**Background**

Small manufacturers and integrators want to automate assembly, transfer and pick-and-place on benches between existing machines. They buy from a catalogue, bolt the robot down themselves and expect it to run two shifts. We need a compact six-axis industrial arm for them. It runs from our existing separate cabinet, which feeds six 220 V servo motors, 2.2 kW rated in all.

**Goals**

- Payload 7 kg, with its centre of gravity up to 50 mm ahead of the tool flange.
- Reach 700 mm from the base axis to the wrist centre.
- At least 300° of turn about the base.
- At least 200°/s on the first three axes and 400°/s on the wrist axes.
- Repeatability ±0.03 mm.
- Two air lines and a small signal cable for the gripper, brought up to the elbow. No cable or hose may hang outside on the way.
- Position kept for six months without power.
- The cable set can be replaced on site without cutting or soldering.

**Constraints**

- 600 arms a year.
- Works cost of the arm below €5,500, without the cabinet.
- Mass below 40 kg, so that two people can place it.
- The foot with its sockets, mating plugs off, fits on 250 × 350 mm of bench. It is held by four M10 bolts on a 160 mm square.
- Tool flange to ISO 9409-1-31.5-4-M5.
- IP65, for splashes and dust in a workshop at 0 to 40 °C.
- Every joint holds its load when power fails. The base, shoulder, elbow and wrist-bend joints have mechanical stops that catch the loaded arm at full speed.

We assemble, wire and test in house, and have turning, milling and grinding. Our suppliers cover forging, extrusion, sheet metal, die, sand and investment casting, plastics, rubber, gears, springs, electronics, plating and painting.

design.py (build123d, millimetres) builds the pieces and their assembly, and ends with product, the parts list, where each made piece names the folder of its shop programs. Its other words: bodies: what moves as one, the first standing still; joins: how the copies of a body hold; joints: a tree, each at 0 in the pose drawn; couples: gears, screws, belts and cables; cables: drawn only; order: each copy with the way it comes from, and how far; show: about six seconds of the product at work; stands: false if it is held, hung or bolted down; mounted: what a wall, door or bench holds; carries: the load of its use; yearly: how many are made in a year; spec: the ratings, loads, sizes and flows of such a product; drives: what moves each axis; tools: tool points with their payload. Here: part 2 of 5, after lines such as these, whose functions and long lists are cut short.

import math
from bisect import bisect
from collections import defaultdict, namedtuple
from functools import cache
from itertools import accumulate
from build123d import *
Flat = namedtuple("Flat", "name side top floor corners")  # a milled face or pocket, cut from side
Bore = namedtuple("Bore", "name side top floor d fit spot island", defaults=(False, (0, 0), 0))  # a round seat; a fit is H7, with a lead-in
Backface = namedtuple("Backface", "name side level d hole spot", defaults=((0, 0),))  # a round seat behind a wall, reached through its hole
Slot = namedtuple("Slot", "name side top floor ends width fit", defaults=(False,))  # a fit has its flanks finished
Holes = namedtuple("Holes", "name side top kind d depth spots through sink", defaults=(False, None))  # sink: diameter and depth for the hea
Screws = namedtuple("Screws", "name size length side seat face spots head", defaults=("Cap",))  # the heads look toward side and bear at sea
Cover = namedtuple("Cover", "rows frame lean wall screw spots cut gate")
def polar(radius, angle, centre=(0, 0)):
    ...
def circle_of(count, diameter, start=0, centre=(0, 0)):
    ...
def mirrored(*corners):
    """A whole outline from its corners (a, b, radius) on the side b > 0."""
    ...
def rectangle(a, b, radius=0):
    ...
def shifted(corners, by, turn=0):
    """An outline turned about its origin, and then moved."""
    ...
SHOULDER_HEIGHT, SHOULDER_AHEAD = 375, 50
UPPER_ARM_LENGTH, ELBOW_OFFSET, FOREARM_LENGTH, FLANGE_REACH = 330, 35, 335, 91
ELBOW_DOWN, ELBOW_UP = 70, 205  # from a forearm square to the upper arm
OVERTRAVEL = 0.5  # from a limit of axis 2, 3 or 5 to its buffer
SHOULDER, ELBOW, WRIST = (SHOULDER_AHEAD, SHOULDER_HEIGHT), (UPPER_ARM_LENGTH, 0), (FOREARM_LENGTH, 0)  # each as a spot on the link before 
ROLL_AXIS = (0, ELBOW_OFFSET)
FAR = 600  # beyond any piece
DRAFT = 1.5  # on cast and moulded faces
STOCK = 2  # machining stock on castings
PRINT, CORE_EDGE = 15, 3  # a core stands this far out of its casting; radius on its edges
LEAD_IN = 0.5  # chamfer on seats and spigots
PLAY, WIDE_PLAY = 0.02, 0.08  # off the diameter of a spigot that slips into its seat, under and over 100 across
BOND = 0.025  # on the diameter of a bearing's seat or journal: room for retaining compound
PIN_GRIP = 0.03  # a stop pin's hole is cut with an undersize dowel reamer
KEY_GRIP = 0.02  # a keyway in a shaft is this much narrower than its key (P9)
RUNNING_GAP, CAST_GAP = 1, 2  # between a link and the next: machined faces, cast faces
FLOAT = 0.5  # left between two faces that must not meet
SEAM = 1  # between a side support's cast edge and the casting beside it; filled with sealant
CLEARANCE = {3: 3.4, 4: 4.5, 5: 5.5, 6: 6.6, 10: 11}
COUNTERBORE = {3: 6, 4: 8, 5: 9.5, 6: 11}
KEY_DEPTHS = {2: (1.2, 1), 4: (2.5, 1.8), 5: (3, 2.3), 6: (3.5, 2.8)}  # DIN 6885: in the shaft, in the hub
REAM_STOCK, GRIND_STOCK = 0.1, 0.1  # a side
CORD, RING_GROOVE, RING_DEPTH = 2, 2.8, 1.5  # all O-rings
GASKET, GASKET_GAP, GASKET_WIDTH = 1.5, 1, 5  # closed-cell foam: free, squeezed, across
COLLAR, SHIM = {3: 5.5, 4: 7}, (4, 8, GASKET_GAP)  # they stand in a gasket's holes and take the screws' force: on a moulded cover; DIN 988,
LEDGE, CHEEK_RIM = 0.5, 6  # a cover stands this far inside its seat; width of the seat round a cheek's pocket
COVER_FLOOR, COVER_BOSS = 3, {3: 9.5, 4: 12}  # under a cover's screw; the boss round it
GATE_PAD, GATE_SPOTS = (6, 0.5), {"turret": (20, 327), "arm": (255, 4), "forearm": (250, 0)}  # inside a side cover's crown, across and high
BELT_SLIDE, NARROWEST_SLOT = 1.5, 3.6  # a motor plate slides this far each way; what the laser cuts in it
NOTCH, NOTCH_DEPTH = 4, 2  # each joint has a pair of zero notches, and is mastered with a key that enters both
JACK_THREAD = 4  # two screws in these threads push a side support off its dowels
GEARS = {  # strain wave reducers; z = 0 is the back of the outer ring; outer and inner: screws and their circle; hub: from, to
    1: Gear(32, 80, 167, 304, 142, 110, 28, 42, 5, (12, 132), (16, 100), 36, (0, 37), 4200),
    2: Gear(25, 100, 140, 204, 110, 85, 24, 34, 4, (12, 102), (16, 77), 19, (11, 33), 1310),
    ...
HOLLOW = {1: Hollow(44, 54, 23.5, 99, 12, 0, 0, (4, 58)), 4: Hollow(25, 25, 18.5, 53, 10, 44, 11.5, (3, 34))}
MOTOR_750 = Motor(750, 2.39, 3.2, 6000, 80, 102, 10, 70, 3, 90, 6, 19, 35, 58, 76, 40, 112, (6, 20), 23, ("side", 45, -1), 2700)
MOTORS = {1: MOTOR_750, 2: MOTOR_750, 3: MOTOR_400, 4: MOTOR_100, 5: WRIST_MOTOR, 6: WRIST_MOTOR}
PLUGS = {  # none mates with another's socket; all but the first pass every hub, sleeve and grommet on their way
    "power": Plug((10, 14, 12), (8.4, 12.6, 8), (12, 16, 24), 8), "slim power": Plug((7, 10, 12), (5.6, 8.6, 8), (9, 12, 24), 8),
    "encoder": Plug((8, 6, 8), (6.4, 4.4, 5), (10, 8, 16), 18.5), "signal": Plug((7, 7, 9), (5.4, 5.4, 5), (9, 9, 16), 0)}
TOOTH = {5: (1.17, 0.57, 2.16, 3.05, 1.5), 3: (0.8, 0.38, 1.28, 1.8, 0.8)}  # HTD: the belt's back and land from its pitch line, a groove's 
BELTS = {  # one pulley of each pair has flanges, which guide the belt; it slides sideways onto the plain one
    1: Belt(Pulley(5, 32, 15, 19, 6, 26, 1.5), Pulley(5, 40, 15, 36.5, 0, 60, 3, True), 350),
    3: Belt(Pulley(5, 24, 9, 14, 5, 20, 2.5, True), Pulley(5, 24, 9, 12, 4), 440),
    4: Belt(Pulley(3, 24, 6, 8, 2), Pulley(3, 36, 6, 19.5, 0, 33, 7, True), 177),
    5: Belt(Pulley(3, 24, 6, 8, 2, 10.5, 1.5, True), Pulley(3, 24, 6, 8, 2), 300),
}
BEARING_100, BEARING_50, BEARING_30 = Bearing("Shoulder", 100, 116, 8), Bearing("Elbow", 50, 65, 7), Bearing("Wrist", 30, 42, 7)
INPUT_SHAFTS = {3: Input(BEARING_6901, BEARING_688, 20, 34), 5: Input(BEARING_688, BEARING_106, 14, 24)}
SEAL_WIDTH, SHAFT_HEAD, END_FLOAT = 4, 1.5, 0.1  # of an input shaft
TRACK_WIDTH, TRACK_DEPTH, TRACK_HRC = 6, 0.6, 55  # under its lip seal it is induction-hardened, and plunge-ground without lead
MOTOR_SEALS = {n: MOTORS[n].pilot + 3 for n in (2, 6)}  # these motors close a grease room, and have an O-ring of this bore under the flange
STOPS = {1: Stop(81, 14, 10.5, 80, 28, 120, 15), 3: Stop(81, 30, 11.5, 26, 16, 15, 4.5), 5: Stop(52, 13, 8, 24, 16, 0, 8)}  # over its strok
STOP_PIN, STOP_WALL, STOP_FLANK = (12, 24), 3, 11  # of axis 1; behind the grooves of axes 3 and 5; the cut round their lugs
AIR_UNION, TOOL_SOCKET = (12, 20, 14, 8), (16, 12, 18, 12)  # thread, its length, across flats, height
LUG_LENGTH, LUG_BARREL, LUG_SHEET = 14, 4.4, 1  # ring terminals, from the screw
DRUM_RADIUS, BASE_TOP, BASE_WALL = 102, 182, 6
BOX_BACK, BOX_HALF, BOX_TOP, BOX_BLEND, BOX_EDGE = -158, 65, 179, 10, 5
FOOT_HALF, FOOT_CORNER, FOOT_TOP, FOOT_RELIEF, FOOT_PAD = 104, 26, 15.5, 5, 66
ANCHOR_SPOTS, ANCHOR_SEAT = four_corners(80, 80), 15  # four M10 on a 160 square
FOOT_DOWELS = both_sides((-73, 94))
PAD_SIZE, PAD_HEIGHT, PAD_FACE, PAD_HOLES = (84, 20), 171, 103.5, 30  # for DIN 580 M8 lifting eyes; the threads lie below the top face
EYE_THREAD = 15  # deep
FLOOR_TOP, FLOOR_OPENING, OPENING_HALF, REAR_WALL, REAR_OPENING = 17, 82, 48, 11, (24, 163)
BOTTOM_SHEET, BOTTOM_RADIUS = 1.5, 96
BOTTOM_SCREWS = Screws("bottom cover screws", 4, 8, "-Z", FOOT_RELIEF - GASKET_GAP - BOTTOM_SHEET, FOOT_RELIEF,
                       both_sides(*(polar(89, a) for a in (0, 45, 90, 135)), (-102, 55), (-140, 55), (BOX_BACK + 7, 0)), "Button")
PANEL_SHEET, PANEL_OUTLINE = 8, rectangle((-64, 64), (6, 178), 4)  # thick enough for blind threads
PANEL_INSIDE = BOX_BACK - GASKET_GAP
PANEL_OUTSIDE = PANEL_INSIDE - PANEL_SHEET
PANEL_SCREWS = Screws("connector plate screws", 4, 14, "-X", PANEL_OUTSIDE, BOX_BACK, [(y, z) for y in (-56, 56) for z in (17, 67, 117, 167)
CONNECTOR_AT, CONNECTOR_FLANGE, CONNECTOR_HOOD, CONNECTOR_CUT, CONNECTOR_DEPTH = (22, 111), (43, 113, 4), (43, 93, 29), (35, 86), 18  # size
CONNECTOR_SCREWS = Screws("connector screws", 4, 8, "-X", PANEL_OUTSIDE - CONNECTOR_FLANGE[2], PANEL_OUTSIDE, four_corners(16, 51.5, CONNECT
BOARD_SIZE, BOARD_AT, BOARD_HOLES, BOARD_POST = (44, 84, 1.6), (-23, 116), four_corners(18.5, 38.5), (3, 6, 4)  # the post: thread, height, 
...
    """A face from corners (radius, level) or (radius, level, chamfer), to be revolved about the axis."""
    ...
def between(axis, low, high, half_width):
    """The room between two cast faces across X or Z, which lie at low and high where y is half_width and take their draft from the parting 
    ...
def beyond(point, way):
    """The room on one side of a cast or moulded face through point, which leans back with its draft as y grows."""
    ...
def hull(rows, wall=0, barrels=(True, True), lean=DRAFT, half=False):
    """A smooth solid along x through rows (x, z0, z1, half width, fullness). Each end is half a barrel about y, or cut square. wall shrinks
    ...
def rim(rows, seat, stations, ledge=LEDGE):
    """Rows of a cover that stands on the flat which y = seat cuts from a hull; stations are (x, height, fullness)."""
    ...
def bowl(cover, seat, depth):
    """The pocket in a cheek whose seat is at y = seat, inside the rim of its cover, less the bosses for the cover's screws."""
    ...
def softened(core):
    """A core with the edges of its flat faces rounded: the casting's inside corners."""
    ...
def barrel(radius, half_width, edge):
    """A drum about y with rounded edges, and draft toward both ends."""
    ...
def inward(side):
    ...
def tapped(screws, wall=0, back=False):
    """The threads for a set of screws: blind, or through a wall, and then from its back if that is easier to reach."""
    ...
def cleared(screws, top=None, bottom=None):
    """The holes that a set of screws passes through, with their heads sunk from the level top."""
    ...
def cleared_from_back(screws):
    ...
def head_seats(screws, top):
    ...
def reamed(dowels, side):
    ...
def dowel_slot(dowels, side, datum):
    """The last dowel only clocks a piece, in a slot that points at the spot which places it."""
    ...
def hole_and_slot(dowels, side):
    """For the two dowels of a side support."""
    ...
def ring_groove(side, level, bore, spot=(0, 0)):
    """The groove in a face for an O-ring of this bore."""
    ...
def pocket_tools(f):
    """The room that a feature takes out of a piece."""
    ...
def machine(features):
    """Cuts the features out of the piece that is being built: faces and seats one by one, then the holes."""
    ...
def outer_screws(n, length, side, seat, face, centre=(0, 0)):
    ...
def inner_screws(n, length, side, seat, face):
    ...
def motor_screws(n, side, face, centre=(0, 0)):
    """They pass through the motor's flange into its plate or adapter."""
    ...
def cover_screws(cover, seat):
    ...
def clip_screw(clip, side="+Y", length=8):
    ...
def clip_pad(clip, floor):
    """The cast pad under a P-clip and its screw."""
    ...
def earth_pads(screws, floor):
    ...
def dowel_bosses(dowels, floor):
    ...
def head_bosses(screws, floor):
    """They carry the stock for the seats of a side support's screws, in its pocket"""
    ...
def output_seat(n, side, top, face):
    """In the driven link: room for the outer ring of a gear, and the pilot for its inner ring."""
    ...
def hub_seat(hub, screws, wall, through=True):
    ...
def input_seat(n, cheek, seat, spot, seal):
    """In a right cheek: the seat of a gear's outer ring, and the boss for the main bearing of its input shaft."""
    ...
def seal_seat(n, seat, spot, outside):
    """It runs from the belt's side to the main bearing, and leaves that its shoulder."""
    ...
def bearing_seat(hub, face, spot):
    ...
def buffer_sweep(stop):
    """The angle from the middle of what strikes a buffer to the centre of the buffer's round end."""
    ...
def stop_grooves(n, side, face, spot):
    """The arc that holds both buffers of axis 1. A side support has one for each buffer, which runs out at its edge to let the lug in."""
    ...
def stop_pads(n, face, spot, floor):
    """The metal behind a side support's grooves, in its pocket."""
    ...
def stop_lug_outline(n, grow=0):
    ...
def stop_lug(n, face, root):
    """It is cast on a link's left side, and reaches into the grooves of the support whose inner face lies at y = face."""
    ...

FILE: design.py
def stop_lug_work(n, face, flanks=(0, 1, 2, 3)):
    """flanks: which to mill, counted from the trailing one over the outer to the inner."""
    top, path = face + STOPS[n].depth - FLOAT, [c[:2] for c in stop_lug_outline(n, STOP_FLANK / 2)]
    return [Flat("top of the stop lug", "+Y", top + STOCK, top, rectangle(*((min(c), max(c)) for c in zip(*path)))),
            *(Slot("flank of the stop lug", "+Y", top, face - RUNNING_GAP, (path[k], path[(k + 1) % 4]), STOP_FLANK) for k in flanks)]


@cache
def make_buffer(n):
    """It is glued in at its round end, and shortens along its groove."""
    stop = STOPS[n]
    with BuildPart() as buffer:
        with BuildSketch():
            SlotArc(Edge.make_circle(stop.radius, Plane.XY, 0, buffer_sweep(stop)), stop.width - 4 * BOND)
            add(outline(rectangle((0, FAR), (-FAR, stop.striker / 2))), mode=Mode.SUBTRACT)
        extrude(amount=stop.depth - FLOAT)
    return buffer.part


def zero_notch(side, face, ends, depth=NOTCH_DEPTH):
    return Slot("zero notch", side, face, face + inward(side) * depth, ends, NOTCH)


def jacking_threads(face, wall, spots):
    return Holes("jacking threads", "-Y", face, "tap", JACK_THREAD, wall, spots, True)


def o_ring_seat(radius, start):
    """The corners of an O-ring's groove in a spigot's profile."""
    end = start + RING_GROOVE
    return [(radius, start), (radius - RING_DEPTH, start), (radius - RING_DEPTH, end), (radius, end)]


def seam(support, room, kept):
    """The sealant between a side support's edge and the casting beside it."""
    with BuildPart() as bead:
        add(support & room)
        add(kept, mode=Mode.SUBTRACT)
    return bead.part


def earth_screws(side, face, spots, length):
    """Each holds one ring terminal."""
    return Screws("earth screws", 4, length, side, face - inward(side) * LUG_SHEET, face, spots)


def plug_kind(name):
    """The plug of a cable, by the cable's name."""
    kind = name.split()[0]
    return "slim power" if kind == "power" and MOTORS[int(name[-1])] is not MOTOR_750 else kind


def socket_windows(sockets, turn=0):
    """The outlines in a bracket that its sockets latch into."""
    sizes = {name: [size / 2 + SOCKET_PLAY / 2 for size in PLUGS[plug_kind(name)].socket[:2]] for name in sockets}
    return [shifted(rectangle((-across, across), (-along, along)), sockets[name], turn) for name, (across, along) in sizes.items()]


def cast_and_machined(pattern, cores, work):
    with BuildPart() as casting:
        add(pattern)
        for core in cores:
            add(core, mode=Mode.SUBTRACT)
        machine(work)
    return casting.part


def turned_and_drilled(axis, profile, work):
    with BuildPart() as piece:
        revolve(half_section(axis, profile), getattr(Axis, axis))
        machine(work)
    return piece.part


def cut_from_sheet(axis, face, level, thickness, work=()):
    with BuildPart() as plate:
        extrude(plane_at(axis, level) * face, thickness, dir=[a == axis for a in "XYZ"])
        machine(work)
    return plate.part


def pierced(face, *openings):
    """A face less its openings: outlines, or round holes as (diameter, spots)."""
    with BuildSketch() as sketch:
        add(face)
        for opening in openings:
            if isinstance(opening, tuple):
                with Locations(opening[1]):
                    Circle(opening[0] / 2, mode=Mode.SUBTRACT)
            else:
                add(opening, mode=Mode.SUBTRACT)
    return sketch.face()


def holes_for(screws):
    return CLEARANCE[screws.size], screws.spots


def slots_for(screws, way):
    """Slots that let a motor plate slide to tighten its belt."""
    with BuildSketch() as slots:
        with Locations(screws.spots):
            SlotCenterToCenter(2 * BELT_SLIDE, max(CLEARANCE[screws.size], NARROWEST_SLOT), rotation=way)
    return slots.sketch


def plate_work(n, side, face, sheet, spot):
    """A motor plate is cut undersize at the motor's pilot, then bored and tapped."""
    return [Bore("motor pilot", side, face, face + inward(side) * (sheet + 0.5), MOTORS[n].pilot, True, spot), tapped(motor_screws(n, side, face, spot), sheet)]


def hub_profile(hub):
    """Its shoulder stays clear of the bearing, as the gear alone places the link along the axis. The journal slips into the bearing, on an O-ring that seals it and keeps it from creeping."""
    end, journal = hub.bearing_at + hub.bearing.width, (hub.bearing.bore - BOND) / 2
    shoulder, pilot = hub.bearing.bore / 2 + 1.5, (hub.pilot - (WIDE_PLAY if hub.pilot > 100 else PLAY)) / 2
    return [(hub.mouth / 2, hub.pilot_end), (pilot, hub.pilot_end, LEAD_IN), (pilot, hub.face), (hub.flange / 2, hub.face, LEAD_IN),
            (hub.flange / 2, hub.top, LEAD_IN), (shoulder, hub.top), (shoulder, hub.bearing_at - FLOAT), (journal, hub.bearing_at - FLOAT),
            *o_ring_seat(journal, hub.bearing_at + (hub.bearing.width - RING_GROOVE) / 2), (journal, end, LEAD_IN), (hub.bore / 2, end, 1.5), (hub.bore / 2, hub.top - 1)]


def sleeve_profile(sleeve, seat):
    d, bore, flange, thickness, end = sleeve
    return [(bore / 2, end, LEAD_IN), (d / 2, end, LEAD_IN), (d / 2, seat), (flange / 2, seat), (flange / 2, seat + thickness, LEAD_IN), (bore / 2, seat + thickness, 2)]


def input_shaft(n, seat, pulley_level):
    """Profile and keyways of the shaft between a belt and a wave generator, and its keys as (width, length, level)."""
    g, pulley = GEARS[n], BELTS[n].driven
    r, end, head = (g.bore - BOND) / 2, pulley_level - pulley_length(pulley), seat + g.hub[1]
    keys = [(pulley.key, 2 * pulley.key + 2, level) for level in (pulley_level - pulley_length(pulley) / 2, seat + sum(g.hub) / 2)]
    tail, shoulder = INPUT_SHAFTS[n].tail, seat + g.stack - END_FLOAT
    journal, collar = (tail.bore - BOND) / 2, tail.bore / 2 + 0.6
    profile = [(0, end), (r, end, LEAD_IN), (r, head), (r + 3, head), (r + 3, head + SHAFT_HEAD, LEAD_IN), (collar, head + SHAFT_HEAD), (collar, shoulder), (journal, shoulder),
               (journal, shoulder + tail.width, LEAD_IN), (0, shoulder + tail.width)]
    return profile, [Slot("keyway", "+X", r + GRIND_STOCK, g.bore / 2 - KEY_DEPTHS[b][0], [(y - (long - b) / 2, 0), (y + (long - b) / 2, 0)], b - KEY_GRIP) for b, long, y in keys], keys


def seal_track(outside):
    """The levels between which an input shaft is hard. outside: the face of the cheek that holds its lip seal."""
    return outside, outside + TRACK_WIDTH


def pulley_length(pulley):
    return pulley.belt + 1 + 2 * TOOTH[pulley.pitch][4]


# ---------------------------------------------------------------- covers and gaskets

TURRET_FRAME = Pos(SHOULDER_AHEAD, 0, SHOULDER_HEIGHT) * Rot(0, -TURRET_TILT, 0)
TURRET_COVER = Cover(rim(TURRET_ROWS, TURRET_SEAT, [(row[0], TURRET_COVER_HEIGHT, 3) for row in TURRET_ROWS]), TURRET_FRAME, 15, 2.5, 4, TURRET_COVER_SPOTS,
                     ("Z", TURRET_COVER_FOOT), GATE_SPOTS["turret"])
ARM_COVER = Cover([(CHEEK_FOOT_AT[0], CHEEK_FOOT_AT[1] - ARM_COVER_FOOT[0], CHEEK_FOOT_AT[1] + ARM_COVER_FOOT[0], ARM_COVER_FOOT[1], 3.2),
                   *rim(ARM_ROWS, ARM_SEAT, [(x, ARM_COVER_HEIGHT, 3.5) for x in ARM_COVER_STATIONS], ARM_LEDGE)], Location(), 10, 2.5, 4, ARM_COVER_SPOTS, None, GATE_SPOTS["arm"])
FOREARM_COVER = Cover(rim(FOREARM_ROWS, FOREARM_SEAT, FOREARM_COVER_STATIONS), Location(), 12, 2, 3, FOREARM_COVER_SPOTS, ("X", FOREARM_COVER_STATIONS[0][0]), GATE_SPOTS["forearm"])


def inside_cut(cover, inset):
    """The room that a cover's square end leaves."""
    axis, level = cover.cut
    return beyond([(level + inset) * (a == axis) for a in "XYZ"], [a == axis for a in "XYZ"])


def dome(cover, wall=0):
    """A left cover as a solid, with its rim on y = 0; wall shrinks it to the room inside."""
    shape = cover.frame * hull(cover.rows, wall, lean=cover.lean, half=True)
    return shape & inside_cut(cover, wall) if cover.cut else shape


def gate_level(cover):
    return max(row[3] for row in cover.rows) - cover.wall - GATE_PAD[1]


def cover_room(cover):
    """The room in a cover, less the pad of its gate. The corner behind a square end is rounded with half the wall."""
    room = dome(cover, cover.wall).solid()
    if cover.cut:
        end = room.faces().filter_by(GeomType.PLANE).sort_by(getattr(Axis, cover.cut[0]))[0]
        room = room.fillet(cover.wall / 2, end.edges().filter_by(lambda e: (e @ 0.5).Y > FLOAT))
    return room - rod("Y", GATE_PAD[0], gate_level(cover), gate_level(cover) + cover.wall, cover.gate, 60)


def screw_wells(size, spots):
    """The wells that a cover's screws sit in, the bosses round them, and the collars under them."""
    wells = [rod("Y", COUNTERBORE[size], COVER_FLOOR, 40, spot, DRAFT) + rod("Y", CLEARANCE[size], -2 * GASKET_GAP, COVER_FLOOR, spot) for spot in spots]
    return wells, [rod("Y", COVER_BOSS[size], -1, 40, spot, DRAFT) for spot in spots], [rod("Y", COLLAR[size], -GASKET_GAP, 0, spot, DRAFT) for spot in spots]


@cache
def cover_forms(name):
    """The outside of a cover and the room in it."""
    if name == "elbow":
        spots, size = ELBOW_CAP_SCREWS.spots, ELBOW_CAP_SCREWS.size
        outside, room = cap_dome(0), cap_dome(FOREARM_COVER.wall)
    else:
        cover = {"turret": TURRET_COVER, "arm": ARM_COVER, "forearm": FOREARM_COVER}[name]
        spots, size, outside, room = cover.spots, cover.screw, dome(cover), cover_room(cover)
    wells, bosses, collars = screw_wells(size, spots)
    return outside + collars - wells, room - bosses


def cap_dome(wall):
    with BuildPart() as cap:
        extrude(Plane.XZ * outline(ELBOW_CAP, -wall), ELBOW_CAP_HEIGHT - wall, dir=(0, 1, 0))
        draft(cap.faces().filter_by(lambda f: abs(f.normal_at().Y) < 0.5), Plane.XZ.reverse(), 8)
        fillet(cap.faces().sort_by(Axis.Y)[-1].edges(), ELBOW_CAP_EDGE - wall)
    return cap.part


def dimples():
    depth = TURRET_COVER_HEIGHT - DIMPLE[1]
    return [rod("Y", DIMPLE[0] - 2, depth, depth + 3, spot, 40) for spot in TURRET_DIMPLES]


def moulded_cover(name, marks=(), right=False):
    outside, room = cover_forms(name)
    with BuildPart() as cover:
        add(outside)
        add([room, *marks], mode=Mode.SUBTRACT)
        if right:
            mirror(about=Plane.XZ, mode=Mode.REPLACE)
    return cover.part


@cache
def make_left_turret_cover():
    return moulded_cover("turret")


@cache
def make_right_turret_cover():
    return moulded_cover("turret", dimples(), right=True)


@cache
def make_left_arm_cover():
    return moulded_cover("arm")


@cache
def make_right_arm_cover():
    return moulded_cover("arm", right=True)


@cache
def make_forearm_cover():
    return moulded_cover("forearm")


@cache
def make_elbow_cap():
    return moulded_cover("elbow")


def footprint(cover, inset):
    """The outline of a cover's rim, moved in by inset."""
    shape = cover.frame * hull([(x, z0 + inset, z1 - inset, *rest) for x, z0, z1, *rest in cover.rows], half=True)
    shape = shape & inside_cut(cover, inset) if cover.cut else shape
    return Plane.XZ.to_local_coords(shape.faces().filter_by(Plane.XZ)[0])


def gasket_face(outside, opening, size, spots):
    """A band with an ear round each collar."""
    return pierced(outside, pierced_opening(opening, size, spots), (COLLAR[size] + 0.2, spots))


def pierced_opening(opening, size, spots):
    with BuildSketch() as sketch:
        add(opening)
        with Locations(spots):
            Circle(COVER_BOSS[size] / 2 + 2, mode=Mode.SUBTRACT)
    return sketch.faces().sort_by(SortBy.AREA)[-1]


def cover_gasket(cover):
    return cut_from_sheet("Z", gasket_face(footprint(cover, 0), footprint(cover, GASKET_WIDTH), cover.screw, cover.spots), 0, GASKET)


@cache
def make_turret_gasket():
    return cover_gasket(TURRET_COVER)


@cache
def make_arm_gasket():
    return cover_gasket(ARM_COVER)


@cache
def make_forearm_gasket():
    return cover_gasket(FOREARM_COVER)


@cache
def make_elbow_gasket():
    return cut_from_sheet("Z", gasket_face(outline(ELBOW_CAP), outline(ELBOW_CAP, -GASKET_WIDTH), ELBOW_CAP_SCREWS.size, ELBOW_CAP_SCREWS.spots), 0, GASKET)


# ---------------------------------------------------------------- base and drive 1

def keyhole(radius, back, half_width, blend, corner):
    """The plan of the base: a circle with a box behind it."""
    with BuildSketch() as plan:
        Circle(radius)
        add(outline(rectangle((back, 0), (-half_width, half_width))))
        fillet(plan.vertices().filter_by(lambda v: abs(abs(v.Y) - half_width) < 0.01 and v.X > back + 1), blend)
        fillet(plan.vertices().group_by(Axis.X)[0], corner)
    return plan.face()


def base_pattern():
    with BuildPart() as pattern:
        ridge = BOX_TOP + BOX_HALF * math.tan(math.radians(DRAFT))
        add(prism("X", [(-BOX_HALF, -10), (BOX_HALF, -10), (BOX_HALF, BOX_TOP, BOX_EDGE), (0, ridge), (-BOX_HALF, BOX_TOP, BOX_EDGE)], BOX_BACK - 10, 0))
        add(rod("Z", 2 * DRUM_RADIUS, -10, BASE_TOP + 20))
        fillet(pattern.edges().filter_by(lambda e: (c := e @ 0.5).X < -BOX_HALF and 0 < c.Z < BASE_TOP and abs(math.hypot(c.X, c.Y) - DRUM_RADIUS) < 0.01), BOX_BLEND)
        rise = FOOT_HALF * math.tan(math.radians(DRAFT))
        foot = [(FOOT_HALF - rise, FOOT_HALF, FOOT_CORNER), (rise - FOOT_HALF, FOOT_HALF, FOOT_CORNER), (-FOOT_HALF, 0), (rise - FOOT_HALF, -FOOT_HALF, FOOT_CORNER),
                (FOOT_HALF - rise, -FOOT_HALF, FOOT_CORNER), (FOOT_HALF, 0)]
        add(prism("Z", foot, -10, FOOT_TOP + 10) & between("Z", -20, FOOT_TOP, FOOT_HALF))
        for way in (-1, 1):
            with BuildSketch(Plane(place("+Y" if way > 0 else "-Y", way * (DRUM_RADIUS - 16), (0, PAD_HEIGHT)))):
                SlotOverall(*PAD_SIZE)
            extrude(amount=PAD_FACE - DRUM_RADIUS + 16, taper=2 * DRAFT)
        add(between("Z", -STOCK, BASE_TOP + STOCK, FOOT_HALF) & between("X", BOX_BACK - STOCK, FAR / 2, BOX_HALF), mode=Mode.INTERSECT)
    return pattern.part


def base_cores():
    with BuildPart() as core:
        room = keyhole(DRUM_RADIUS - BASE_WALL, BOX_BACK + REAR_WALL, BOX_HALF - BASE_WALL, BOX_BLEND + BASE_WALL, 6)
        extrude(plane_at("Z", FLOOR_TOP) * room, RING_DECK - 3 - FLOOR_TOP, dir=(0, 0, 1))
        fillet(core.edges().filter_by(Plane.XY), 4)
        add(softened(block((BOX_BACK + REAR_WALL, -DRUM_RADIUS - 1), (8 - BOX_HALF, BOX_HALF - 8), (REAR_OPENING[0], BOX_TOP - BASE_WALL))))
        extrude(plane_at("Z", -PRINT) * floor_opening(), PRINT + FLOOR_TOP + 5, dir=(0, 0, 1))
        add(block((BOX_BACK - PRINT, FOOT_HALF + STOCK), (-FOOT_HALF - STOCK, FOOT_HALF + STOCK), (-PRINT, -STOCK)))  # leaves the underside flat, to stand on in the first set-up
        add(rod("Z", RING_SPIGOT - 2 * STOCK, RING_DECK - 10, BASE_TOP + PRINT))
        add(prism("X", rear_opening(), BOX_BACK - PRINT, BOX_BACK + REAR_WALL + 7))
        y, z = (c - EARTH_PAD / 3 for c in BASE_EARTH)
        add(prism("X", [(y, z, 4), (BOX_HALF, z), (BOX_HALF, BOX_TOP), (y, BOX_TOP)], EARTH_LEVEL - STOCK - 1, EARTH_LEVEL + 12), mode=Mode.SUBTRACT)  # the boss of the earth screw
    return [core.part]


def floor_opening():
    return keyhole(FLOOR_OPENING, BOX_BACK + REAR_WALL + 3, OPENING_HALF, BOX_BLEND, 10)


def rear_opening():
    return rectangle((-OPENING_HALF, OPENING_HALF), REAR_OPENING, 8)


def relief_outline():
    """A cross between the four feet."""
    out, back, a = FOOT_HALF + 14, BOX_BACK - 16, FOOT_PAD
    return mirrored((out, a, 11), (a, a, 18), (a, out, 11), (-a, out, 11), (-a, a, 18), (back, a, 11))


BASE_EARTH_SCREW = earth_screws("-X", EARTH_LEVEL, [BASE_EARTH], 8)
BASE_WORK = [
    Flat("feet", "-Z", -STOCK, 0, rectangle((BOX_BACK - 5, FOOT_HALF + 5), (-FOOT_HALF - 1, FOOT_HALF + 1))),
    Flat("relief between the feet", "-Z", 0, FOOT_RELIEF, relief_outline()),
    Flat("locating edge", "-Z", 0, FOOT_TOP + 4, rectangle((DRUM_RADIUS, DRUM_RADIUS + 30), (-FOOT_HALF, FOOT_HALF), 11)),
    tapped(BOTTOM_SCREWS),
    Holes("anchor holes", "-Z", -STOCK, "drill", CLEARANCE[10], ANCHOR_SEAT + STOCK, ANCHOR_SPOTS, True),
    Holes("foot dowels", "-Z", 0, "ream", 6, 8, FOOT_DOWELS),
    Flat("top face", "+Z", BASE_TOP + STOCK + 3, BASE_TOP, rectangle((-RING_RADIUS, RING_RADIUS), (-RING_RADIUS, RING_RADIUS))),
    Bore("top ring seat", "+Z", BASE_TOP, RING_DECK - 4, RING_SPIGOT, True),
    tapped(RING_SCREWS),
    dowel_slot(RING_DOWEL, "+Z", (0, 0)),
    Holes("anchor seats", "+Z", FOOT_TOP + 2, "spotface", 20, FOOT_TOP + 2 - ANCHOR_SEAT, ANCHOR_SPOTS),
    Flat("rear face", "-X", BOX_BACK - STOCK - 2, BOX_BACK, rectangle((-BOX_HALF - 1, BOX_HALF + 1), (0, BASE_TOP))),
    tapped(PANEL_SCREWS),
    Holes("earth seat", "-X", EARTH_LEVEL - STOCK - 1, "spotface", EARTH_PAD, STOCK + 1, [BASE_EARTH]),
    tapped(BASE_EARTH_SCREW),
    *(Holes("lifting threads", side, -inward(side) * PAD_FACE, "tap", 8, EYE_THREAD, [(-PAD_HOLES, PAD_HEIGHT), (PAD_HOLES, PAD_HEIGHT)]) for side in ("-Y", "+Y")),
]


@cache
def make_base():
    return cast_and_machined(base_pattern(), base_cores(), BASE_WORK)


def bottom_outline():
    return keyhole(BOTTOM_RADIUS, BOX_BACK, BOX_HALF - 3, BOX_BLEND, 6)


def bottom_face():
    return pierced(bottom_outline(), holes_for(BOTTOM_SCREWS))


@cache
def make_bottom_cover():
    return cut_from_sheet("Z", bottom_face(), 0, BOTTOM_SHEET)


@cache
def make_bottom_gasket():
    return cut_from_sheet("Z", pierced(bottom_outline(), (SHIM[1], BOTTOM_SCREWS.spots), floor_opening()), 0, GASKET)


PANEL_EARTH_SCREWS = earth_screws("+X", PANEL_INSIDE, [*PANEL_EARTHS.values()], 5)
PANEL_WORK = [cleared(PANEL_SCREWS, bottom=PANEL_INSIDE), tapped(CONNECTOR_SCREWS), tapped(BATTERY_COVER_SCREWS), tapped(PANEL_EARTH_SCREWS),
              Holes("air unions", "-X", PANEL_OUTSIDE, "tap", AIR_UNION[0], PANEL_SHEET, AIR_INLETS, True),
              Holes("board posts", "+X", PANEL_INSIDE, "tap", BOARD_POST[0], BOARD_POST[2] + 1, BOARD_SPOTS)]


def panel_face():
    wide, high = CONNECTOR_CUT
    return pierced(outline(PANEL_OUTLINE), outline(shifted(rectangle((-wide / 2, wide / 2), (-high / 2, high / 2), 2), CONNECTOR_AT)), outline(BATTERY_WINDOW))


@cache
def make_connector_plate():
    return cut_from_sheet("X", panel_face(), PANEL_OUTSIDE, PANEL_SHEET, PANEL_WORK)


@cache
def make_connector_plate_gasket():
    return cut_from_sheet("Z", pierced(outline(PANEL_OUTLINE), (SHIM[1], PANEL_SCREWS.spots), outline(rear_opening())), 0, GASKET)


def battery_cover_face():
    return pierced(outline(BATTERY_COVER), holes_for(BATTERY_COVER_SCREWS))


@cache
def make_battery_cover():
    return cut_from_sheet("X", battery_cover_face(), BATTERY_COVER_SCREWS.seat, BATTERY_SHEET)


@cache
def make_battery_gasket():
    return cut_from_sheet("Z", pierced(outline(BATTERY_COVER), (SHIM[1], BATTERY_COVER_SCREWS.spots), outline(BATTERY_WINDOW)), 0, GASKET)

@cache
def make_battery_board():
    with BuildPart() as board:
        with BuildSketch():
            Rectangle(*BOARD_SIZE[:2])
            with Locations(BOARD_HOLES):
                Circle(3.2 / 2, mode=Mode.SUBTRACT)
        extrude(amount=BOARD_SIZE[2])
    return board.part


GEAR_1_OUTER = outer_screws(1, 40, "+Z", GEAR_1_SEAT + GEARS[1].ring, GEAR_1_SEAT)
GEAR_1_INNER = inner_screws(1, 20, "+Z", TURRET_FLOOR, GEAR_1_FACE)
GEAR_1_INNER = GEAR_1_INNER._replace(spots=[s for s in GEAR_1_INNER.spots if abs(s[1]) < MOUTH_HALF])
SPIGOT_RADIUS = (RING_SPIGOT - WIDE_PLAY) / 2
TOP_RING_PROFILE = [
    (HOLLOW[1].cover / 2 + 0.5, RING_DECK, LEAD_IN), (SPIGOT_RADIUS, RING_DECK, 1), *o_ring_seat(SPIGOT_RADIUS, RING_SEAL_LEVEL), (SPIGOT_RADIUS, BASE_TOP), (RING_RADIUS, BASE_TOP, 1),
    (RING_RADIUS, RING_TOP, 1), (CHANNEL_RADIUS, RING_TOP, LEAD_IN), (CHANNEL_RADIUS, CHANNEL_FLOOR), ((GEARS[1].d + WIDE_PLAY) / 2, CHANNEL_FLOOR, LEAD_IN),
    ((GEARS[1].d + WIDE_PLAY) / 2, GEAR_1_SEAT), (HOLLOW[1].cover / 2 + 0.5, GEAR_1_SEAT, LEAD_IN)]
TOP_RING_WORK = [
    ring_groove("+Z", GEAR_1_SEAT, GEAR_1_SEAL), cleared(RING_SCREWS, RING_TOP), tapped(GEAR_1_OUTER, GEAR_1_SEAT - RING_DECK, back=True),
    *stop_grooves(1, "+Z", CHANNEL_FLOOR, (0, 0)), zero_notch("+Z", RING_TOP, ZERO_1), reamed(RING_DOWEL, "-Z"),
    Slot("drain", "+Z", RING_TOP, STOP_1_FLOOR, [polar(radius, DRAIN_ANGLE) for radius in (CHANNEL_RADIUS - DRAIN_WIDTH, RING_RADIUS + DRAIN_WIDTH)], DRAIN_WIDTH),
    Holes("posts", "-Z", RING_DECK, "tap", POST_1[0], GEAR_1_SEAT - RING_DECK, PLATE_1_SCREWS.spots, True)]


@cache
def make_top_ring():
    return turned_and_drilled("Z", TOP_RING_PROFILE, TOP_RING_WORK)


def stop_block_face():
    """Its foot lies between the buffers, and its nose stands in the pin's way; the turret's underside keeps it in the groove."""
    foot, nose, step, top = STOPS[1].striker / 2, STOP_BLOCK_NOSE / 2, STOPS[1].depth - FLOAT, SKIRT_BOTTOM - FLOAT - STOP_1_FLOOR
    return outline([(b, a, radius) for a, b, radius in mirrored((0, foot, 1), (step, foot, 1), (step, nose, 1), (top, nose, 1))])


@cache
def make_stop_block():
    return cut_from_sheet("Z", stop_block_face(), 0, STOP_BLOCK_SHEET)


PLATE_1_WORK = [*plate_work(1, "-Z", MOTOR_1_FACE, PLATE_1_SHEET, MOTOR_1_AT), tapped(BRACKET_SCREWS, PLATE_1_SHEET)]


def plate_1_face():
    return pierced(outline(PLATE_1_OUTLINE), slots_for(PLATE_1_SCREWS, 0), (PLATE_1_WINDOW, [(0, 0)]), (MOTORS[1].pilot - STOCK, [MOTOR_1_AT]))


@cache
def make_motor_plate_1():
    return cut_from_sheet("Z", plate_1_face(), MOTOR_1_FACE, PLATE_1_SHEET, PLATE_1_WORK)


BASE_CLIP_SCREW = clip_screw(BASE_CLIP, "-Y", 10)


@cache
def make_harness_bracket():
    t, web, top = BRACKET_SHEET, BRACKET_WEB, MOTOR_1_FACE
    section = [(web, BRACKET_EDGE), (web + t, BRACKET_EDGE), (web + t, top - t, t), (BRACKET_FOOT, top - t), (BRACKET_FOOT, top), (web, top, 2 * t)]
    with BuildPart() as bracket:
        add(prism("X", section, *BRACKET_ENDS))
        fillet(bracket.edges().filter_by(GeomType.LINE).filter_by(lambda e: e.length < t + 0.1), BRACKET_CORNER)
        add([prism("Y", window, web, web + t) for window in socket_windows(BASE_SOCKETS)], mode=Mode.SUBTRACT)
        machine([cleared(BRACKET_SCREWS), cleared(BASE_CLIP_SCREW._replace(seat=web, face=web + t))])
    return bracket.part


SLEEVE_1_SCREWS = Screws("sleeve screws", 3, 8, "+Z", GEAR_1_FACE + SLEEVE_1[3], GEAR_1_FACE, circle_of(*HOLLOW[1].sleeve_screws))
SLEEVE_1_PROFILE, SLEEVE_1_WORK = sleeve_profile(SLEEVE_1, GEAR_1_FACE), [cleared(SLEEVE_1_SCREWS)]


@cache
def make_turret_sleeve():
    return turned_and_drilled("Z", SLEEVE_1_PROFILE, SLEEVE_1_WORK)


# ---------------------------------------------------------------- turret

@cache
def turret_hull(wall=0):
    return TURRET_FRAME * hull(TURRET_ROWS, wall)


def turret_slot(grow=0):
    """The gap between the cheeks, with stock on the lid's seat and a slope for each bumper."""
    run, floor = 60, SLOT_FLOOR + STOCK
    (rear, rising), (front, falling) = BUMPER_SEATS
    hump, step = (polar((x - spot[0]) / math.cos(math.radians(slope)), slope, spot) for x, (spot, slope) in zip((-SLOT_HALF, SLOT_HALF), BUMPER_SEATS))
    back, ahead = polar(-run, rising, rear), polar(run, falling, front)
    corners = [(-FAR / 2, back[1]), back, hump, (-SLOT_HALF, floor), (SLOT_HALF, floor), step, ahead, (FAR / 2, ahead[1]), (FAR / 2, FAR), (-FAR / 2, FAR)]
    return prism("Y", corners, -TURRET_GAP - grow, TURRET_GAP + STOCK + PRINT, grow)


def turret_pattern():
    rise = SKIRT_RADIUS * math.tan(math.radians(DRAFT))
    with BuildPart() as pattern:
        add(turret_hull() & block(y=(-TURRET_SEAT - STOCK, TURRET_SEAT + STOCK), z=(SKIRT_TOP - 2, FAR)))
        add(block(y=(TURRET_GAP + STOCK, FAR)) & prism("X", [(0, TURRET_FLOOR + STOCK + rise), (2 * SKIRT_RADIUS, TURRET_FLOOR + STOCK - rise), (FAR, FAR), (0, FAR)], -FAR, FAR), mode=Mode.SUBTRACT)
        skirt = rod("Z", 2 * SKIRT_RADIUS, 0, FAR) & between("Z", SKIRT_BOTTOM - STOCK, SKIRT_TOP, SKIRT_RADIUS)
        add(skirt.fillet(2, skirt.edges().filter_by(GeomType.ELLIPSE).filter_by_position(Axis.Z, SKIRT_BOTTOM, FAR)))
        pocket = bowl(TURRET_COVER, -TURRET_SEAT, CHEEK_POCKET) & inside_cut(TURRET_COVER, CHEEK_RIM + 6) & TURRET_FRAME * beyond((CHEEK_POCKET_END, -TURRET_SEAT, 0), (-1, 0, 0))
        add(pocket - rod("Y", GEARS[2].d + 12, -TURRET_SEAT - 5, -TURRET_GAP, SHOULDER, 2 * DRAFT), mode=Mode.SUBTRACT)
    return pattern.part


def turret_cores():
    floor = TURRET_FLOOR + STOCK
    with BuildPart() as core:
        add(softened(turret_hull(TURRET_WALL) & block(y=(-TURRET_GAP, TURRET_FLANGE), z=(floor, SLOT_FLOOR - TURRET_WALL))))
        add(turret_slot(TURRET_WALL), mode=Mode.SUBTRACT)
        add([BUMPER_PLACES[1] * rod("Z", COVER_BOSS[3], -12, 0, spot) for spot in BUMPER_SCREWS.spots], mode=Mode.SUBTRACT)
        add([rod("Z", COVER_BOSS[4], SLOT_FLOOR - 11, SLOT_FLOOR, spot) for spot in LID_SCREWS.spots], mode=Mode.SUBTRACT)
        add(rod("X", TURRET_PORT[0] + 8, TURRET_PORT[3] - 4, FAR, TURRET_PORT[1]), mode=Mode.SUBTRACT)
        add(rod("Z", TURRET_MOUTH, floor, SLOT_FLOOR + STOCK + 1) & block(y=(-MOUTH_HALF, MOUTH_HALF)))
        add(block((-TURRET_WINDOW, TURRET_WINDOW), (0, TURRET_GAP + PRINT), (floor, SLOT_FLOOR - TURRET_WALL)))
        add(turret_slot() & turret_hull(-TURRET_WALL) & block(y=(-FAR, TURRET_GAP + STOCK + 1)))
        add(rod("Y", GEARS[2].d - 2 * STOCK, GEAR_2_SEAT + STOCK, 0, SHOULDER))
        add(rod("Z", TURRET_HOLE - 2 * STOCK, SKIRT_BOTTOM - PRINT, floor + 1))
        add(rod("Z", GEARS[1].pilot - 2 * STOCK, SKIRT_BOTTOM - PRINT, GEAR_1_FACE - STOCK))
        add(rod("Z", TURRET_RECESS[0] - 2 * STOCK, SKIRT_BOTTOM - PRINT, TURRET_RECESS[1] - STOCK))
    return [core.part]


GEAR_2_OUTER = outer_screws(2, 16, "-Y", -TURRET_SEAT + 2, GEAR_2_SEAT, SHOULDER)
TURRET_OUTLINE = rectangle((-110, 145), (TURRET_COVER_FOOT - 1, 465), 11)
TURRET_WORK = [
    Flat("underside", "-Z", SKIRT_BOTTOM - STOCK - 3, SKIRT_BOTTOM, rectangle((-SKIRT_RADIUS - 1, SKIRT_RADIUS + 1), (-SKIRT_RADIUS - 1, SKIRT_RADIUS + 1))),
    Bore("gear recess", "-Z", SKIRT_BOTTOM, TURRET_RECESS[1], TURRET_RECESS[0]),
    Bore("gear pilot", "-Z", TURRET_RECESS[1], GEAR_1_FACE, GEARS[1].pilot, True),
    Bore("cable hole", "-Z", GEAR_1_FACE, TURRET_FLOOR + STOCK + 1, TURRET_HOLE),
    Backface("seat of the gear screws", "-Z", TURRET_FLOOR, TURRET_MOUTH, TURRET_HOLE),
    cleared_from_back(GEAR_1_INNER),
    Holes("stop pin", "-Z", SKIRT_BOTTOM, "ream", STOP_PIN[0] - PIN_GRIP, STOP_PIN_TOP - SKIRT_BOTTOM, [STOP_1_PIN]),
    zero_notch("-Z", SKIRT_BOTTOM, ZERO_1),
    Flat("right cover seat", "-Y", -TURRET_SEAT - STOCK, -TURRET_SEAT, TURRET_OUTLINE),
    cleared(GEAR_2_OUTER, -TURRET_SEAT),
    tapped(cover_screws(TURRET_COVER, -TURRET_SEAT)),
    Flat("left cover seat", "+Y", TURRET_SEAT + STOCK, TURRET_SEAT, rectangle((-110, 110), (TURRET_COVER_FOOT - 1, TURRET_FLOOR + 15), 11)),
    Flat("support face", "+Y", TURRET_SEAT, TURRET_GAP, rectangle((-100, 105), (TURRET_FLOOR, SLOT_FLOOR + 37), 11)),
    Bore("gear seat", "+Y", -TURRET_GAP, GEAR_2_SEAT, GEARS[2].d, True, SHOULDER),
    ring_groove("+Y", GEAR_2_SEAT, GEAR_2_SEAL, SHOULDER),
    tapped(TURRET_SUPPORT_SCREWS, TURRET_GAP - TURRET_FLANGE + CORE_EDGE),
    reamed(TURRET_DOWELS, "+Y"),
    tapped(cover_screws(TURRET_COVER, TURRET_SEAT)._replace(spots=[s for s in TURRET_COVER_SPOTS if s[1] < TURRET_FLOOR])),
    Flat("lid seat", "+Z", SLOT_FLOOR + STOCK, SLOT_FLOOR, LID_SEAT),
    tapped(LID_SCREWS),
    Holes("recess", "+X", TURRET_PORT[2], "spotface", TURRET_PORT[0], TURRET_PORT[2] - TURRET_PORT[3], [TURRET_PORT[1]]),
]


@cache
def make_turret():
    threads = [seat * tool for seat in BUMPER_PLACES for tool in pocket_tools(tapped(BUMPER_SCREWS))]
    return cast_and_machined(turret_pattern(), [*turret_cores(), threads], TURRET_WORK)


def turret_support_side():
    return beyond((0, TURRET_GAP - STOCK, TURRET_FLOOR + SEAM), (0, 0, 1))


@cache
def turret_support_pocket():
    """It runs out at the support's foot."""
    return bowl(TURRET_COVER._replace(spots=[s for s in TURRET_COVER_SPOTS if s[1] > TURRET_FLOOR]), TURRET_SEAT, CHEEK_POCKET)


@cache
def make_turret_seam():
    return seam(turret_hull(), block(y=(TURRET_GAP, TURRET_SEAT), z=(TURRET_FLOOR, SLOT_FLOOR)) - turret_support_pocket(), turret_support_side())


TURRET_EARTH_SCREW = earth_screws("+Y", TURRET_CLIP[2] + 1, [TURRET_EARTH], 6)


def turret_support_pattern():
    inner, outer, floor = TURRET_GAP - STOCK, TURRET_SEAT + STOCK, TURRET_SEAT - CHEEK_POCKET
    lugs = [rod("Y", COVER_BOSS[4] + 1, outer, inner, spot, 2 * DRAFT) for spot in TURRET_COVER_SPOTS[:2]]
    with BuildPart() as pattern:
        add(turret_hull() & block(y=(inner, outer)) & turret_support_side())
        bosses = [rod("Y", BEARING_100.d + 8, floor + 6, inner, SHOULDER, 20), clip_pad(TURRET_CLIP, floor), *earth_pads(TURRET_EARTH_SCREW, floor), *dowel_bosses(TURRET_DOWELS, floor)]
        add(turret_support_pocket() - bosses - head_bosses(TURRET_SUPPORT_SCREWS, floor), mode=Mode.SUBTRACT)
        add(rod("Y", BEARING_100.d - 8, inner - 1, outer + 1, SHOULDER, DRAFT) - lugs, mode=Mode.SUBTRACT)
        with BuildSketch(Plane(place("+Y", inner - 1, (0, (TURRET_FLOOR + SLOT_FLOOR) / 2 + 1)))):
            RectangleRounded(2 * TURRET_WINDOW - 8, SLOT_FLOOR - TURRET_FLOOR - 13, 8)
        extrude(amount=outer - inner + 2, taper=-DRAFT, mode=Mode.SUBTRACT)
    return pattern.part


TURRET_SUPPORT_WORK = [
    Flat("inner face", "-Y", TURRET_GAP - STOCK, TURRET_GAP, rectangle((-85, 120), (TURRET_FLOOR, 450))),
    bearing_seat(SHOULDER_HUB, TURRET_GAP, SHOULDER),
    Bore("room for the hub", "-Y", TURRET_GAP + BEARING_100.width, TURRET_GAP + BEARING_100.width + 1.5, BEARING_100.d - 6, False, SHOULDER),
    zero_notch("-Y", TURRET_GAP, [polar(radius, 90, SHOULDER) for radius in ZERO_2[::2]]),
    *hole_and_slot(TURRET_DOWELS, "-Y"),
    jacking_threads(TURRET_GAP, 10, TURRET_JACKS),
    cleared_from_back(TURRET_SUPPORT_SCREWS),
    Flat("cover seat", "+Y", TURRET_SEAT + STOCK, TURRET_SEAT, rectangle((-85, 120), (TURRET_FLOOR, 450))),
    head_seats(TURRET_SUPPORT_SCREWS, TURRET_SEAT),
    tapped(cover_screws(TURRET_COVER, TURRET_SEAT)._replace(spots=[s for s in TURRET_COVER_SPOTS if s[1] > TURRET_FLOOR])),
    tapped(clip_screw(TURRET_CLIP)),
    tapped(TURRET_EARTH_SCREW),
]


@cache
def make_turret_support():
    return cast_and_machined(turret_support_pattern(), [], TURRET_SUPPORT_WORK)


def lid_face():
    return pierced(outline(LID_OUTLINE), holes_for(LID_SCREWS))


@cache
def make_turret_lid():
    return cut_from_sheet("Z", lid_face(), 0, LID_SHEET)


@cache
def make_lid_gasket():
    with BuildSketch() as mouth:
        Circle(TURRET_MOUTH / 2)
        Rectangle(TURRET_MOUTH + 1, 2 * MOUTH_HALF, mode=Mode.INTERSECT)
    return cut_from_sheet("Z", pierced(outline(LID_OUTLINE), (SHIM[1], LID_SCREWS.spots), mouth.face()), 0, GASKET)


# ---------------------------------------------------------------- upper arm and drives 2 and 3

@cache
def arm_hull(wall=0):
    return hull(ARM_ROWS, wall)


FOLDED, RAISED = (Pos(UPPER_ARM_LENGTH, 0, 0) * Rot(0, 90 + angle, 0) * Pos(0, 0, ELBOW_OFFSET) for angle in (SCOOP_ANGLE, -ELBOW_UP - OVERTRAVEL - STOPS[3].stroke))


def arm_gap(grow=0):
    """The gap between the cheeks, and the scoop that the forearm folds into."""
    fork = prism("Y", [*THROAT, (FAR, THROAT[-1][1]), (FAR, THROAT[0][1])], -ARM_GAP - grow, ARM_GAP + PRINT, grow)
    scoop = prism("X", rectangle((-SCOOP_HALF, SCOOP_HALF), (-SCOOP_DEPTH, 2 * SCOOP_DEPTH), SCOOP_CORNER), ELBOW_FRONT - 10, FOREARM_LENGTH, grow)
    return fork + FOLDED * scoop + RAISED * prism("Y", BACK_RELIEF, -SCOOP_HALF - grow, 0, grow)


def cheek_foot(way):
    """What is taken from the side of the upper arm below a cheek."""
    cone = rod("Y", 2 * CHEEK_FOOT - 2 * (ARM_SEAT + 5 - ARM_SIDE) * math.tan(math.radians(CHEEK_TAPER)), way * (ARM_SEAT + 5), way * (ARM_SIDE - 5), CHEEK_FOOT_AT, CHEEK_TAPER)
    return block((-FAR, CHEEK_FOOT_AT[0]), sorted((way * ARM_SIDE - 2 * STOCK * (way > 0), way * FAR))) - cone


def upper_arm_pattern():
    return (arm_hull() & block(y=(-ARM_SEAT - STOCK, ARM_SIDE + STOCK))) - cheek_foot(-1)


def landing_pad():
    """The metal behind the place where a bumper lands, from one side wall to the other."""
    top, foot = LANDING_LENGTH / 2, LANDING_LENGTH / 2 + LANDING_TAPER * LANDING_WALL
    return prism("Y", [(-foot, 0), (foot, 0), (top, LANDING_WALL), (-top, LANDING_WALL)], -ARM_SIDE, ARM_SIDE)


def upper_arm_cores():
    side, hub_wall = ARM_SIDE - ARM_WALL - 1, SHOULDER_HUB.face - 10
    with BuildPart() as room:
        add(softened(arm_hull(ARM_WALL) & block(y=(-side, side))))
        add(arm_gap(THROAT_WALL), mode=Mode.SUBTRACT)
        add([landing * landing_pad() for landing in LANDINGS], mode=Mode.SUBTRACT)
        add([rod("Y", SHOULDER_HUB.flange + 10, *span) for span in ((-FAR, SHOULDER_WALL + STOCK), (hub_wall, FAR))], mode=Mode.SUBTRACT)
        add(rod("Y", 2 * CHEEK_FOOT - 9, ARM_FLANGE, FAR, CHEEK_FOOT_AT), mode=Mode.SUBTRACT)
        add(rod("Y", SHOULDER_HUB.pilot - 2 * STOCK, hub_wall - 1, ARM_SIDE + PRINT))
        add(rod("Y", ADAPTER_SPIGOT - 2 * STOCK, -ARM_SIDE, 0))
        add(rod("Y", GEARS[2].d - STOCK, -ARM_SIDE - PRINT, GEAR_2_FACE - 3 - STOCK))
        add(prism("Y", MOTOR_3_OPENING, -ARM_SEAT - PRINT, 1 - side, -STOCK))
        add([rod("Y", MOTORS[3].cap + 6, ARM_FLANGE - 1, ARM_SIDE + PRINT, MOTOR_3_AT), prism("Y", ARM_NOTCH, ARM_FLANGE - 1, ARM_SIDE + PRINT)])
    return [room.part, arm_gap() & arm_hull(-ARM_WALL) & block(y=(-FAR, ARM_GAP + 1))]


GEAR_2_INNER = inner_screws(2, 12, "+Y", SHOULDER_WALL - 5, GEAR_2_FACE)
GEAR_3_OUTER = outer_screws(3, 12, "-Y", -ARM_SEAT + 3, GEAR_3_SEAT, ELBOW)  # sunk, as the belt runs over them
UPPER_ARM_WORK = [
    Flat("left face", "+Y", ARM_SIDE + STOCK, ARM_SIDE, rectangle((-70, 240), (-70, 75))),
    *hub_seat(SHOULDER_HUB, SHOULDER_HUB_SCREWS, SHOULDER_HUB.face - 10, through=False),
    Bore("adapter seat", "+Y", SHOULDER_WALL + STOCK + 1, SHOULDER_WALL, ADAPTER_D + 1),
    Bore("adapter pilot", "+Y", SHOULDER_WALL, GEAR_2_FACE - 6, ADAPTER_SPIGOT, True),
    head_seats(GEAR_2_INNER, SHOULDER_WALL),
    *input_seat(3, -ARM_GAP, GEAR_3_SEAT, ELBOW, GEAR_3_SEAL),
    zero_notch("+Y", ARM_SIDE, [(radius, 0) for radius in ZERO_2[1:]]),
    tapped(ARM_SUPPORT_SCREWS, ARM_SIDE - ARM_FLANGE),
    reamed(ARM_DOWELS, "+Y"),
    Flat("cover seat", "-Y", -ARM_SEAT - STOCK, -ARM_SEAT, rectangle((110, 398), (-70, 75))),
    *output_seat(2, "-Y", -ARM_SIDE, GEAR_2_FACE),
    Flat("motor plate recess", "-Y", -ARM_SEAT, MOTOR_3_FACE, PLATE_3_RECESS),
    Flat("motor opening", "-Y", MOTOR_3_FACE, ARM_WALL + 2 - ARM_SIDE, MOTOR_3_OPENING),
    cleared_from_back(GEAR_2_INNER),
    tapped(ADAPTER_SCREWS, SHOULDER_WALL - GEAR_2_FACE + 3, back=True),
    tapped(PLATE_3_SCREWS),
    seal_seat(3, GEAR_3_SEAT, ELBOW, -ARM_SEAT),
    cleared(GEAR_3_OUTER, -ARM_SEAT),
    tapped(cover_screws(ARM_COVER, -ARM_SEAT)),
]


@cache
def make_upper_arm():
    return cast_and_machined(upper_arm_pattern(), upper_arm_cores(), UPPER_ARM_WORK)


ARM_EARTH_SCREWS = earth_screws("+Y", ARM_CLIP[2], ARM_EARTHS, 6)


def arm_support_pattern():
    inner, outer, floor = ARM_SIDE - STOCK, ARM_SEAT + STOCK, ARM_SEAT - ARM_POCKET
    with BuildPart() as pattern:
        add((arm_hull() & block(y=(inner, outer))) - cheek_foot(1))
        bosses = [rod("Y", BEARING_50.d + 12, ELBOW_HUB.bearing_at + BEARING_50.width + 3.5, inner, ELBOW, 20), *earth_pads(ARM_EARTH_SCREWS, floor)]
        add(bowl(ARM_COVER, ARM_SEAT, ARM_POCKET) - bosses - stop_pads(3, ARM_GAP, ELBOW, floor) - clip_pad(ARM_CLIP, floor) - dowel_bosses(ARM_DOWELS, floor), mode=Mode.SUBTRACT)
        add(rod("Y", BEARING_50.d - 6, inner - 1, outer + 1, ELBOW, DRAFT), mode=Mode.SUBTRACT)
        extrude(plane_at("Y", inner - 1) * outline(ARM_WINDOW), outer - inner + 2, dir=(0, 1, 0), taper=-DRAFT, mode=Mode.SUBTRACT)
    return pattern.part


ARM_SUPPORT_WORK = [
    Flat("inner face", "-Y", ARM_SIDE - STOCK, ARM_SIDE, rectangle((110, 398), (-70, 75))),
    Flat("cheek face", "-Y", ARM_SIDE, ARM_GAP, [(*THROAT[0], 11), (420, THROAT[0][1], 11), (420, THROAT[2][1], 11), (*THROAT[2], 11), (*THROAT[1], 11)]),
    *(Flat("room for the forearm", "-Y", ARM_SIDE, SCOOP_HALF, [(*tuple((frame * Pos(x, 0, z)).position)[::2], radius) for x, z, radius in relief])
      for frame, relief in ((FOLDED, SCOOP_RELIEF), (RAISED, BACK_RELIEF))),
    bearing_seat(ELBOW_HUB, ARM_GAP, ELBOW),
    *stop_grooves(3, "-Y", ARM_GAP, ELBOW),
    zero_notch("-Y", ARM_GAP, [polar(radius, 0, ELBOW) for radius in ZERO_3]),
    jacking_threads(ARM_SIDE, 13, ARM_JACKS),
    *hole_and_slot(ARM_DOWELS, "-Y"),
    Flat("cover seat", "+Y", ARM_SEAT + STOCK, ARM_SEAT, rectangle((110, 398), (-70, 75))),
    cleared(ARM_SUPPORT_SCREWS, ARM_SEAT),
    tapped(cover_screws(ARM_COVER, ARM_SEAT)),
    tapped(clip_screw(ARM_CLIP)),
    tapped(ARM_EARTH_SCREWS),
]


@cache
def make_arm_support():
    return cast_and_machined(arm_support_pattern(), [], ARM_SUPPORT_WORK)


MOTOR_2_SCREWS = motor_screws(2, "+Y", ADAPTER_FACE)
ADAPTER_SEAL, ADAPTER_SEAL_LEVEL = ADAPTER_SPIGOT - 3, SHOULDER_WALL - (SPIGOT_LENGTH + RING_GROOVE) / 2
SHOULDER_ADAPTER_PROFILE = [
    (ADAPTER_BORE / 2, SHOULDER_WALL - SPIGOT_LENGTH, LEAD_IN), ((ADAPTER_SPIGOT - PLAY) / 2, SHOULDER_WALL - SPIGOT_LENGTH, LEAD_IN),
    *o_ring_seat((ADAPTER_SPIGOT - PLAY) / 2, ADAPTER_SEAL_LEVEL), ((ADAPTER_SPIGOT - PLAY) / 2, SHOULDER_WALL),
    (ADAPTER_D / 2, SHOULDER_WALL, LEAD_IN), (ADAPTER_D / 2, ADAPTER_FACE, LEAD_IN), ((MOTORS[2].pilot + PLAY) / 2, ADAPTER_FACE, LEAD_IN),
    ((MOTORS[2].pilot + PLAY) / 2, ADAPTER_FACE - MOTORS[2].pilot_height - 0.5), (ADAPTER_BORE / 2, ADAPTER_FACE - MOTORS[2].pilot_height - 0.5)]
SHOULDER_ADAPTER_WORK = [ring_groove("+Y", ADAPTER_FACE, MOTOR_SEALS[2]), cleared(ADAPTER_SCREWS), tapped(MOTOR_2_SCREWS, ADAPTER_FACE - SHOULDER_WALL)]


@cache
def make_shoulder_adapter():
    return turned_and_drilled("Y", SHOULDER_ADAPTER_PROFILE, SHOULDER_ADAPTER_WORK)


SHOULDER_HUB_WORK = [cleared(SHOULDER_HUB_SCREWS)]


@cache
def make_shoulder_hub():
    return turned_and_drilled("Y", hub_profile(SHOULDER_HUB), SHOULDER_HUB_WORK)

GUIDE_PROFILE = [(GUIDE_BORE / 2, BRAKE_BACK, LEAD_IN), (GUIDE_D / 2, BRAKE_BACK, LEAD_IN), (GUIDE_D / 2, GUIDE_TOP, LEAD_IN), (GUIDE_BORE / 2, GUIDE_TOP, LEAD_IN)]
GUIDE_WORK = [cleared(GUIDE_SCREWS), Flat("open half", "+Y", GUIDE_TOP, BRAKE_BACK - FLOAT, shifted(rectangle((-LOOP_RADIUS, LOOP_RADIUS), (0, LOOP_RADIUS), 5.5), (0, 0), GUIDE_END))]


@cache
def make_loop_guide():
    return turned_and_drilled("Y", GUIDE_PROFILE, GUIDE_WORK)


PLATE_3_WORK = plate_work(3, "+Y", MOTOR_3_FACE, PLATE_3_SHEET, MOTOR_3_AT)


def plate_3_face():
    return pierced(outline(PLATE_3_OUTLINE), slots_for(PLATE_3_SCREWS, MOTOR_3_TURN), (MOTORS[3].pilot - STOCK, [MOTOR_3_AT]))


@cache
def make_motor_plate_3():
    return cut_from_sheet("Y", plate_3_face(), MOTOR_3_FACE - PLATE_3_SHEET, PLATE_3_SHEET, PLATE_3_WORK)


ELBOW_SHAFT_PROFILE, ELBOW_SHAFT_WORK, ELBOW_SHAFT_KEYS = input_shaft(3, GEAR_3_SEAT, PULLEY_3_LEVEL)
ELBOW_SHAFT_TRACK = seal_track(-ARM_SEAT)


@cache
def make_elbow_input_shaft():
    return turned_and_drilled("Y", ELBOW_SHAFT_PROFILE, ELBOW_SHAFT_WORK)


# ---------------------------------------------------------------- elbow housing and drive 4

def elbow_pattern():
    body = hull(ELBOW_ROWS, barrels=(False, False)) + barrel(ELBOW_BARREL, ELBOW_SIDE, 2) + stop_lug(3, ARM_GAP, ELBOW_SIDE - 3 * ELBOW_WALL)
    return body & between("X", ELBOW_BACK - STOCK, ELBOW_FRONT + STOCK, ELBOW_SIDE)


def elbow_cores():
    hub_wall, rear = ELBOW_HUB.face - 9, ELBOW_BACK + ELBOW_REAR_WALL
    with BuildPart() as core:
        add(hull(ELBOW_ROWS, ELBOW_WALL, (False, False)) + rod("Y", 2 * (ELBOW_BARREL - ELBOW_WALL), -ELBOW_SIDE, ELBOW_SIDE))
        add(block((rear, GEAR_4_WALL), (-ELBOW_SIDE + 2 * ELBOW_WALL, ELBOW_SIDE - 2 * ELBOW_WALL)), mode=Mode.INTERSECT)
        add([rod("Y", 2 * ELBOW_BARREL - 16, -FAR, GEAR_3_FACE + 2), rod("Y", 2 * ELBOW_BARREL + 2, hub_wall, FAR)], mode=Mode.SUBTRACT)
        add([block(y=(-FAR, GEAR_3_FACE + 2), z=(-FAR, 0)), rod("Y", GEARS[3].pilot + 10, -FAR, ELBOW_GEAR_WALL + STOCK)], mode=Mode.SUBTRACT)
        add(prism("Z", SERVICE_PAD, SERVICE_LEVEL - SERVICE_WALL, FAR, ELBOW_WALL), mode=Mode.SUBTRACT)
        add(rod("X", POST_4_SEAT - 2, GEAR_4_WALL - STOCK, GEAR_4_WALL + 1, ROLL_AXIS), mode=Mode.SUBTRACT)
        add(rod("Y", ELBOW_HUB.pilot - 2 * STOCK, hub_wall - 1, ELBOW_SIDE + PRINT))
        add(prism("X", ELBOW_OPENING, ELBOW_BACK - PRINT, rear + 1))
        add([rod("X", HOLLOW[4].cover - 3, GEAR_4_WALL - STOCK - 1, ELBOW_FRONT, ROLL_AXIS), rod("X", GEARS[4].d - 2 * STOCK, GEAR_4_SEAT + STOCK, ELBOW_FRONT + PRINT, ROLL_AXIS)])
    return [core.part, rod("Y", GEARS[3].d - STOCK, -ELBOW_SIDE - PRINT, GEAR_3_FACE - 3 - STOCK)]


GEAR_3_INNER = inner_screws(3, 14, "+Y", ELBOW_GEAR_WALL, GEAR_3_FACE)
GEAR_4_OUTER = outer_screws(4, 25, "+X", GEAR_4_SEAT + GEARS[4].ring, GEAR_4_SEAT, ROLL_AXIS)
ELBOW_EARTH_SCREWS = earth_screws("-X", ELBOW_BACK, ELBOW_EARTHS, 6)
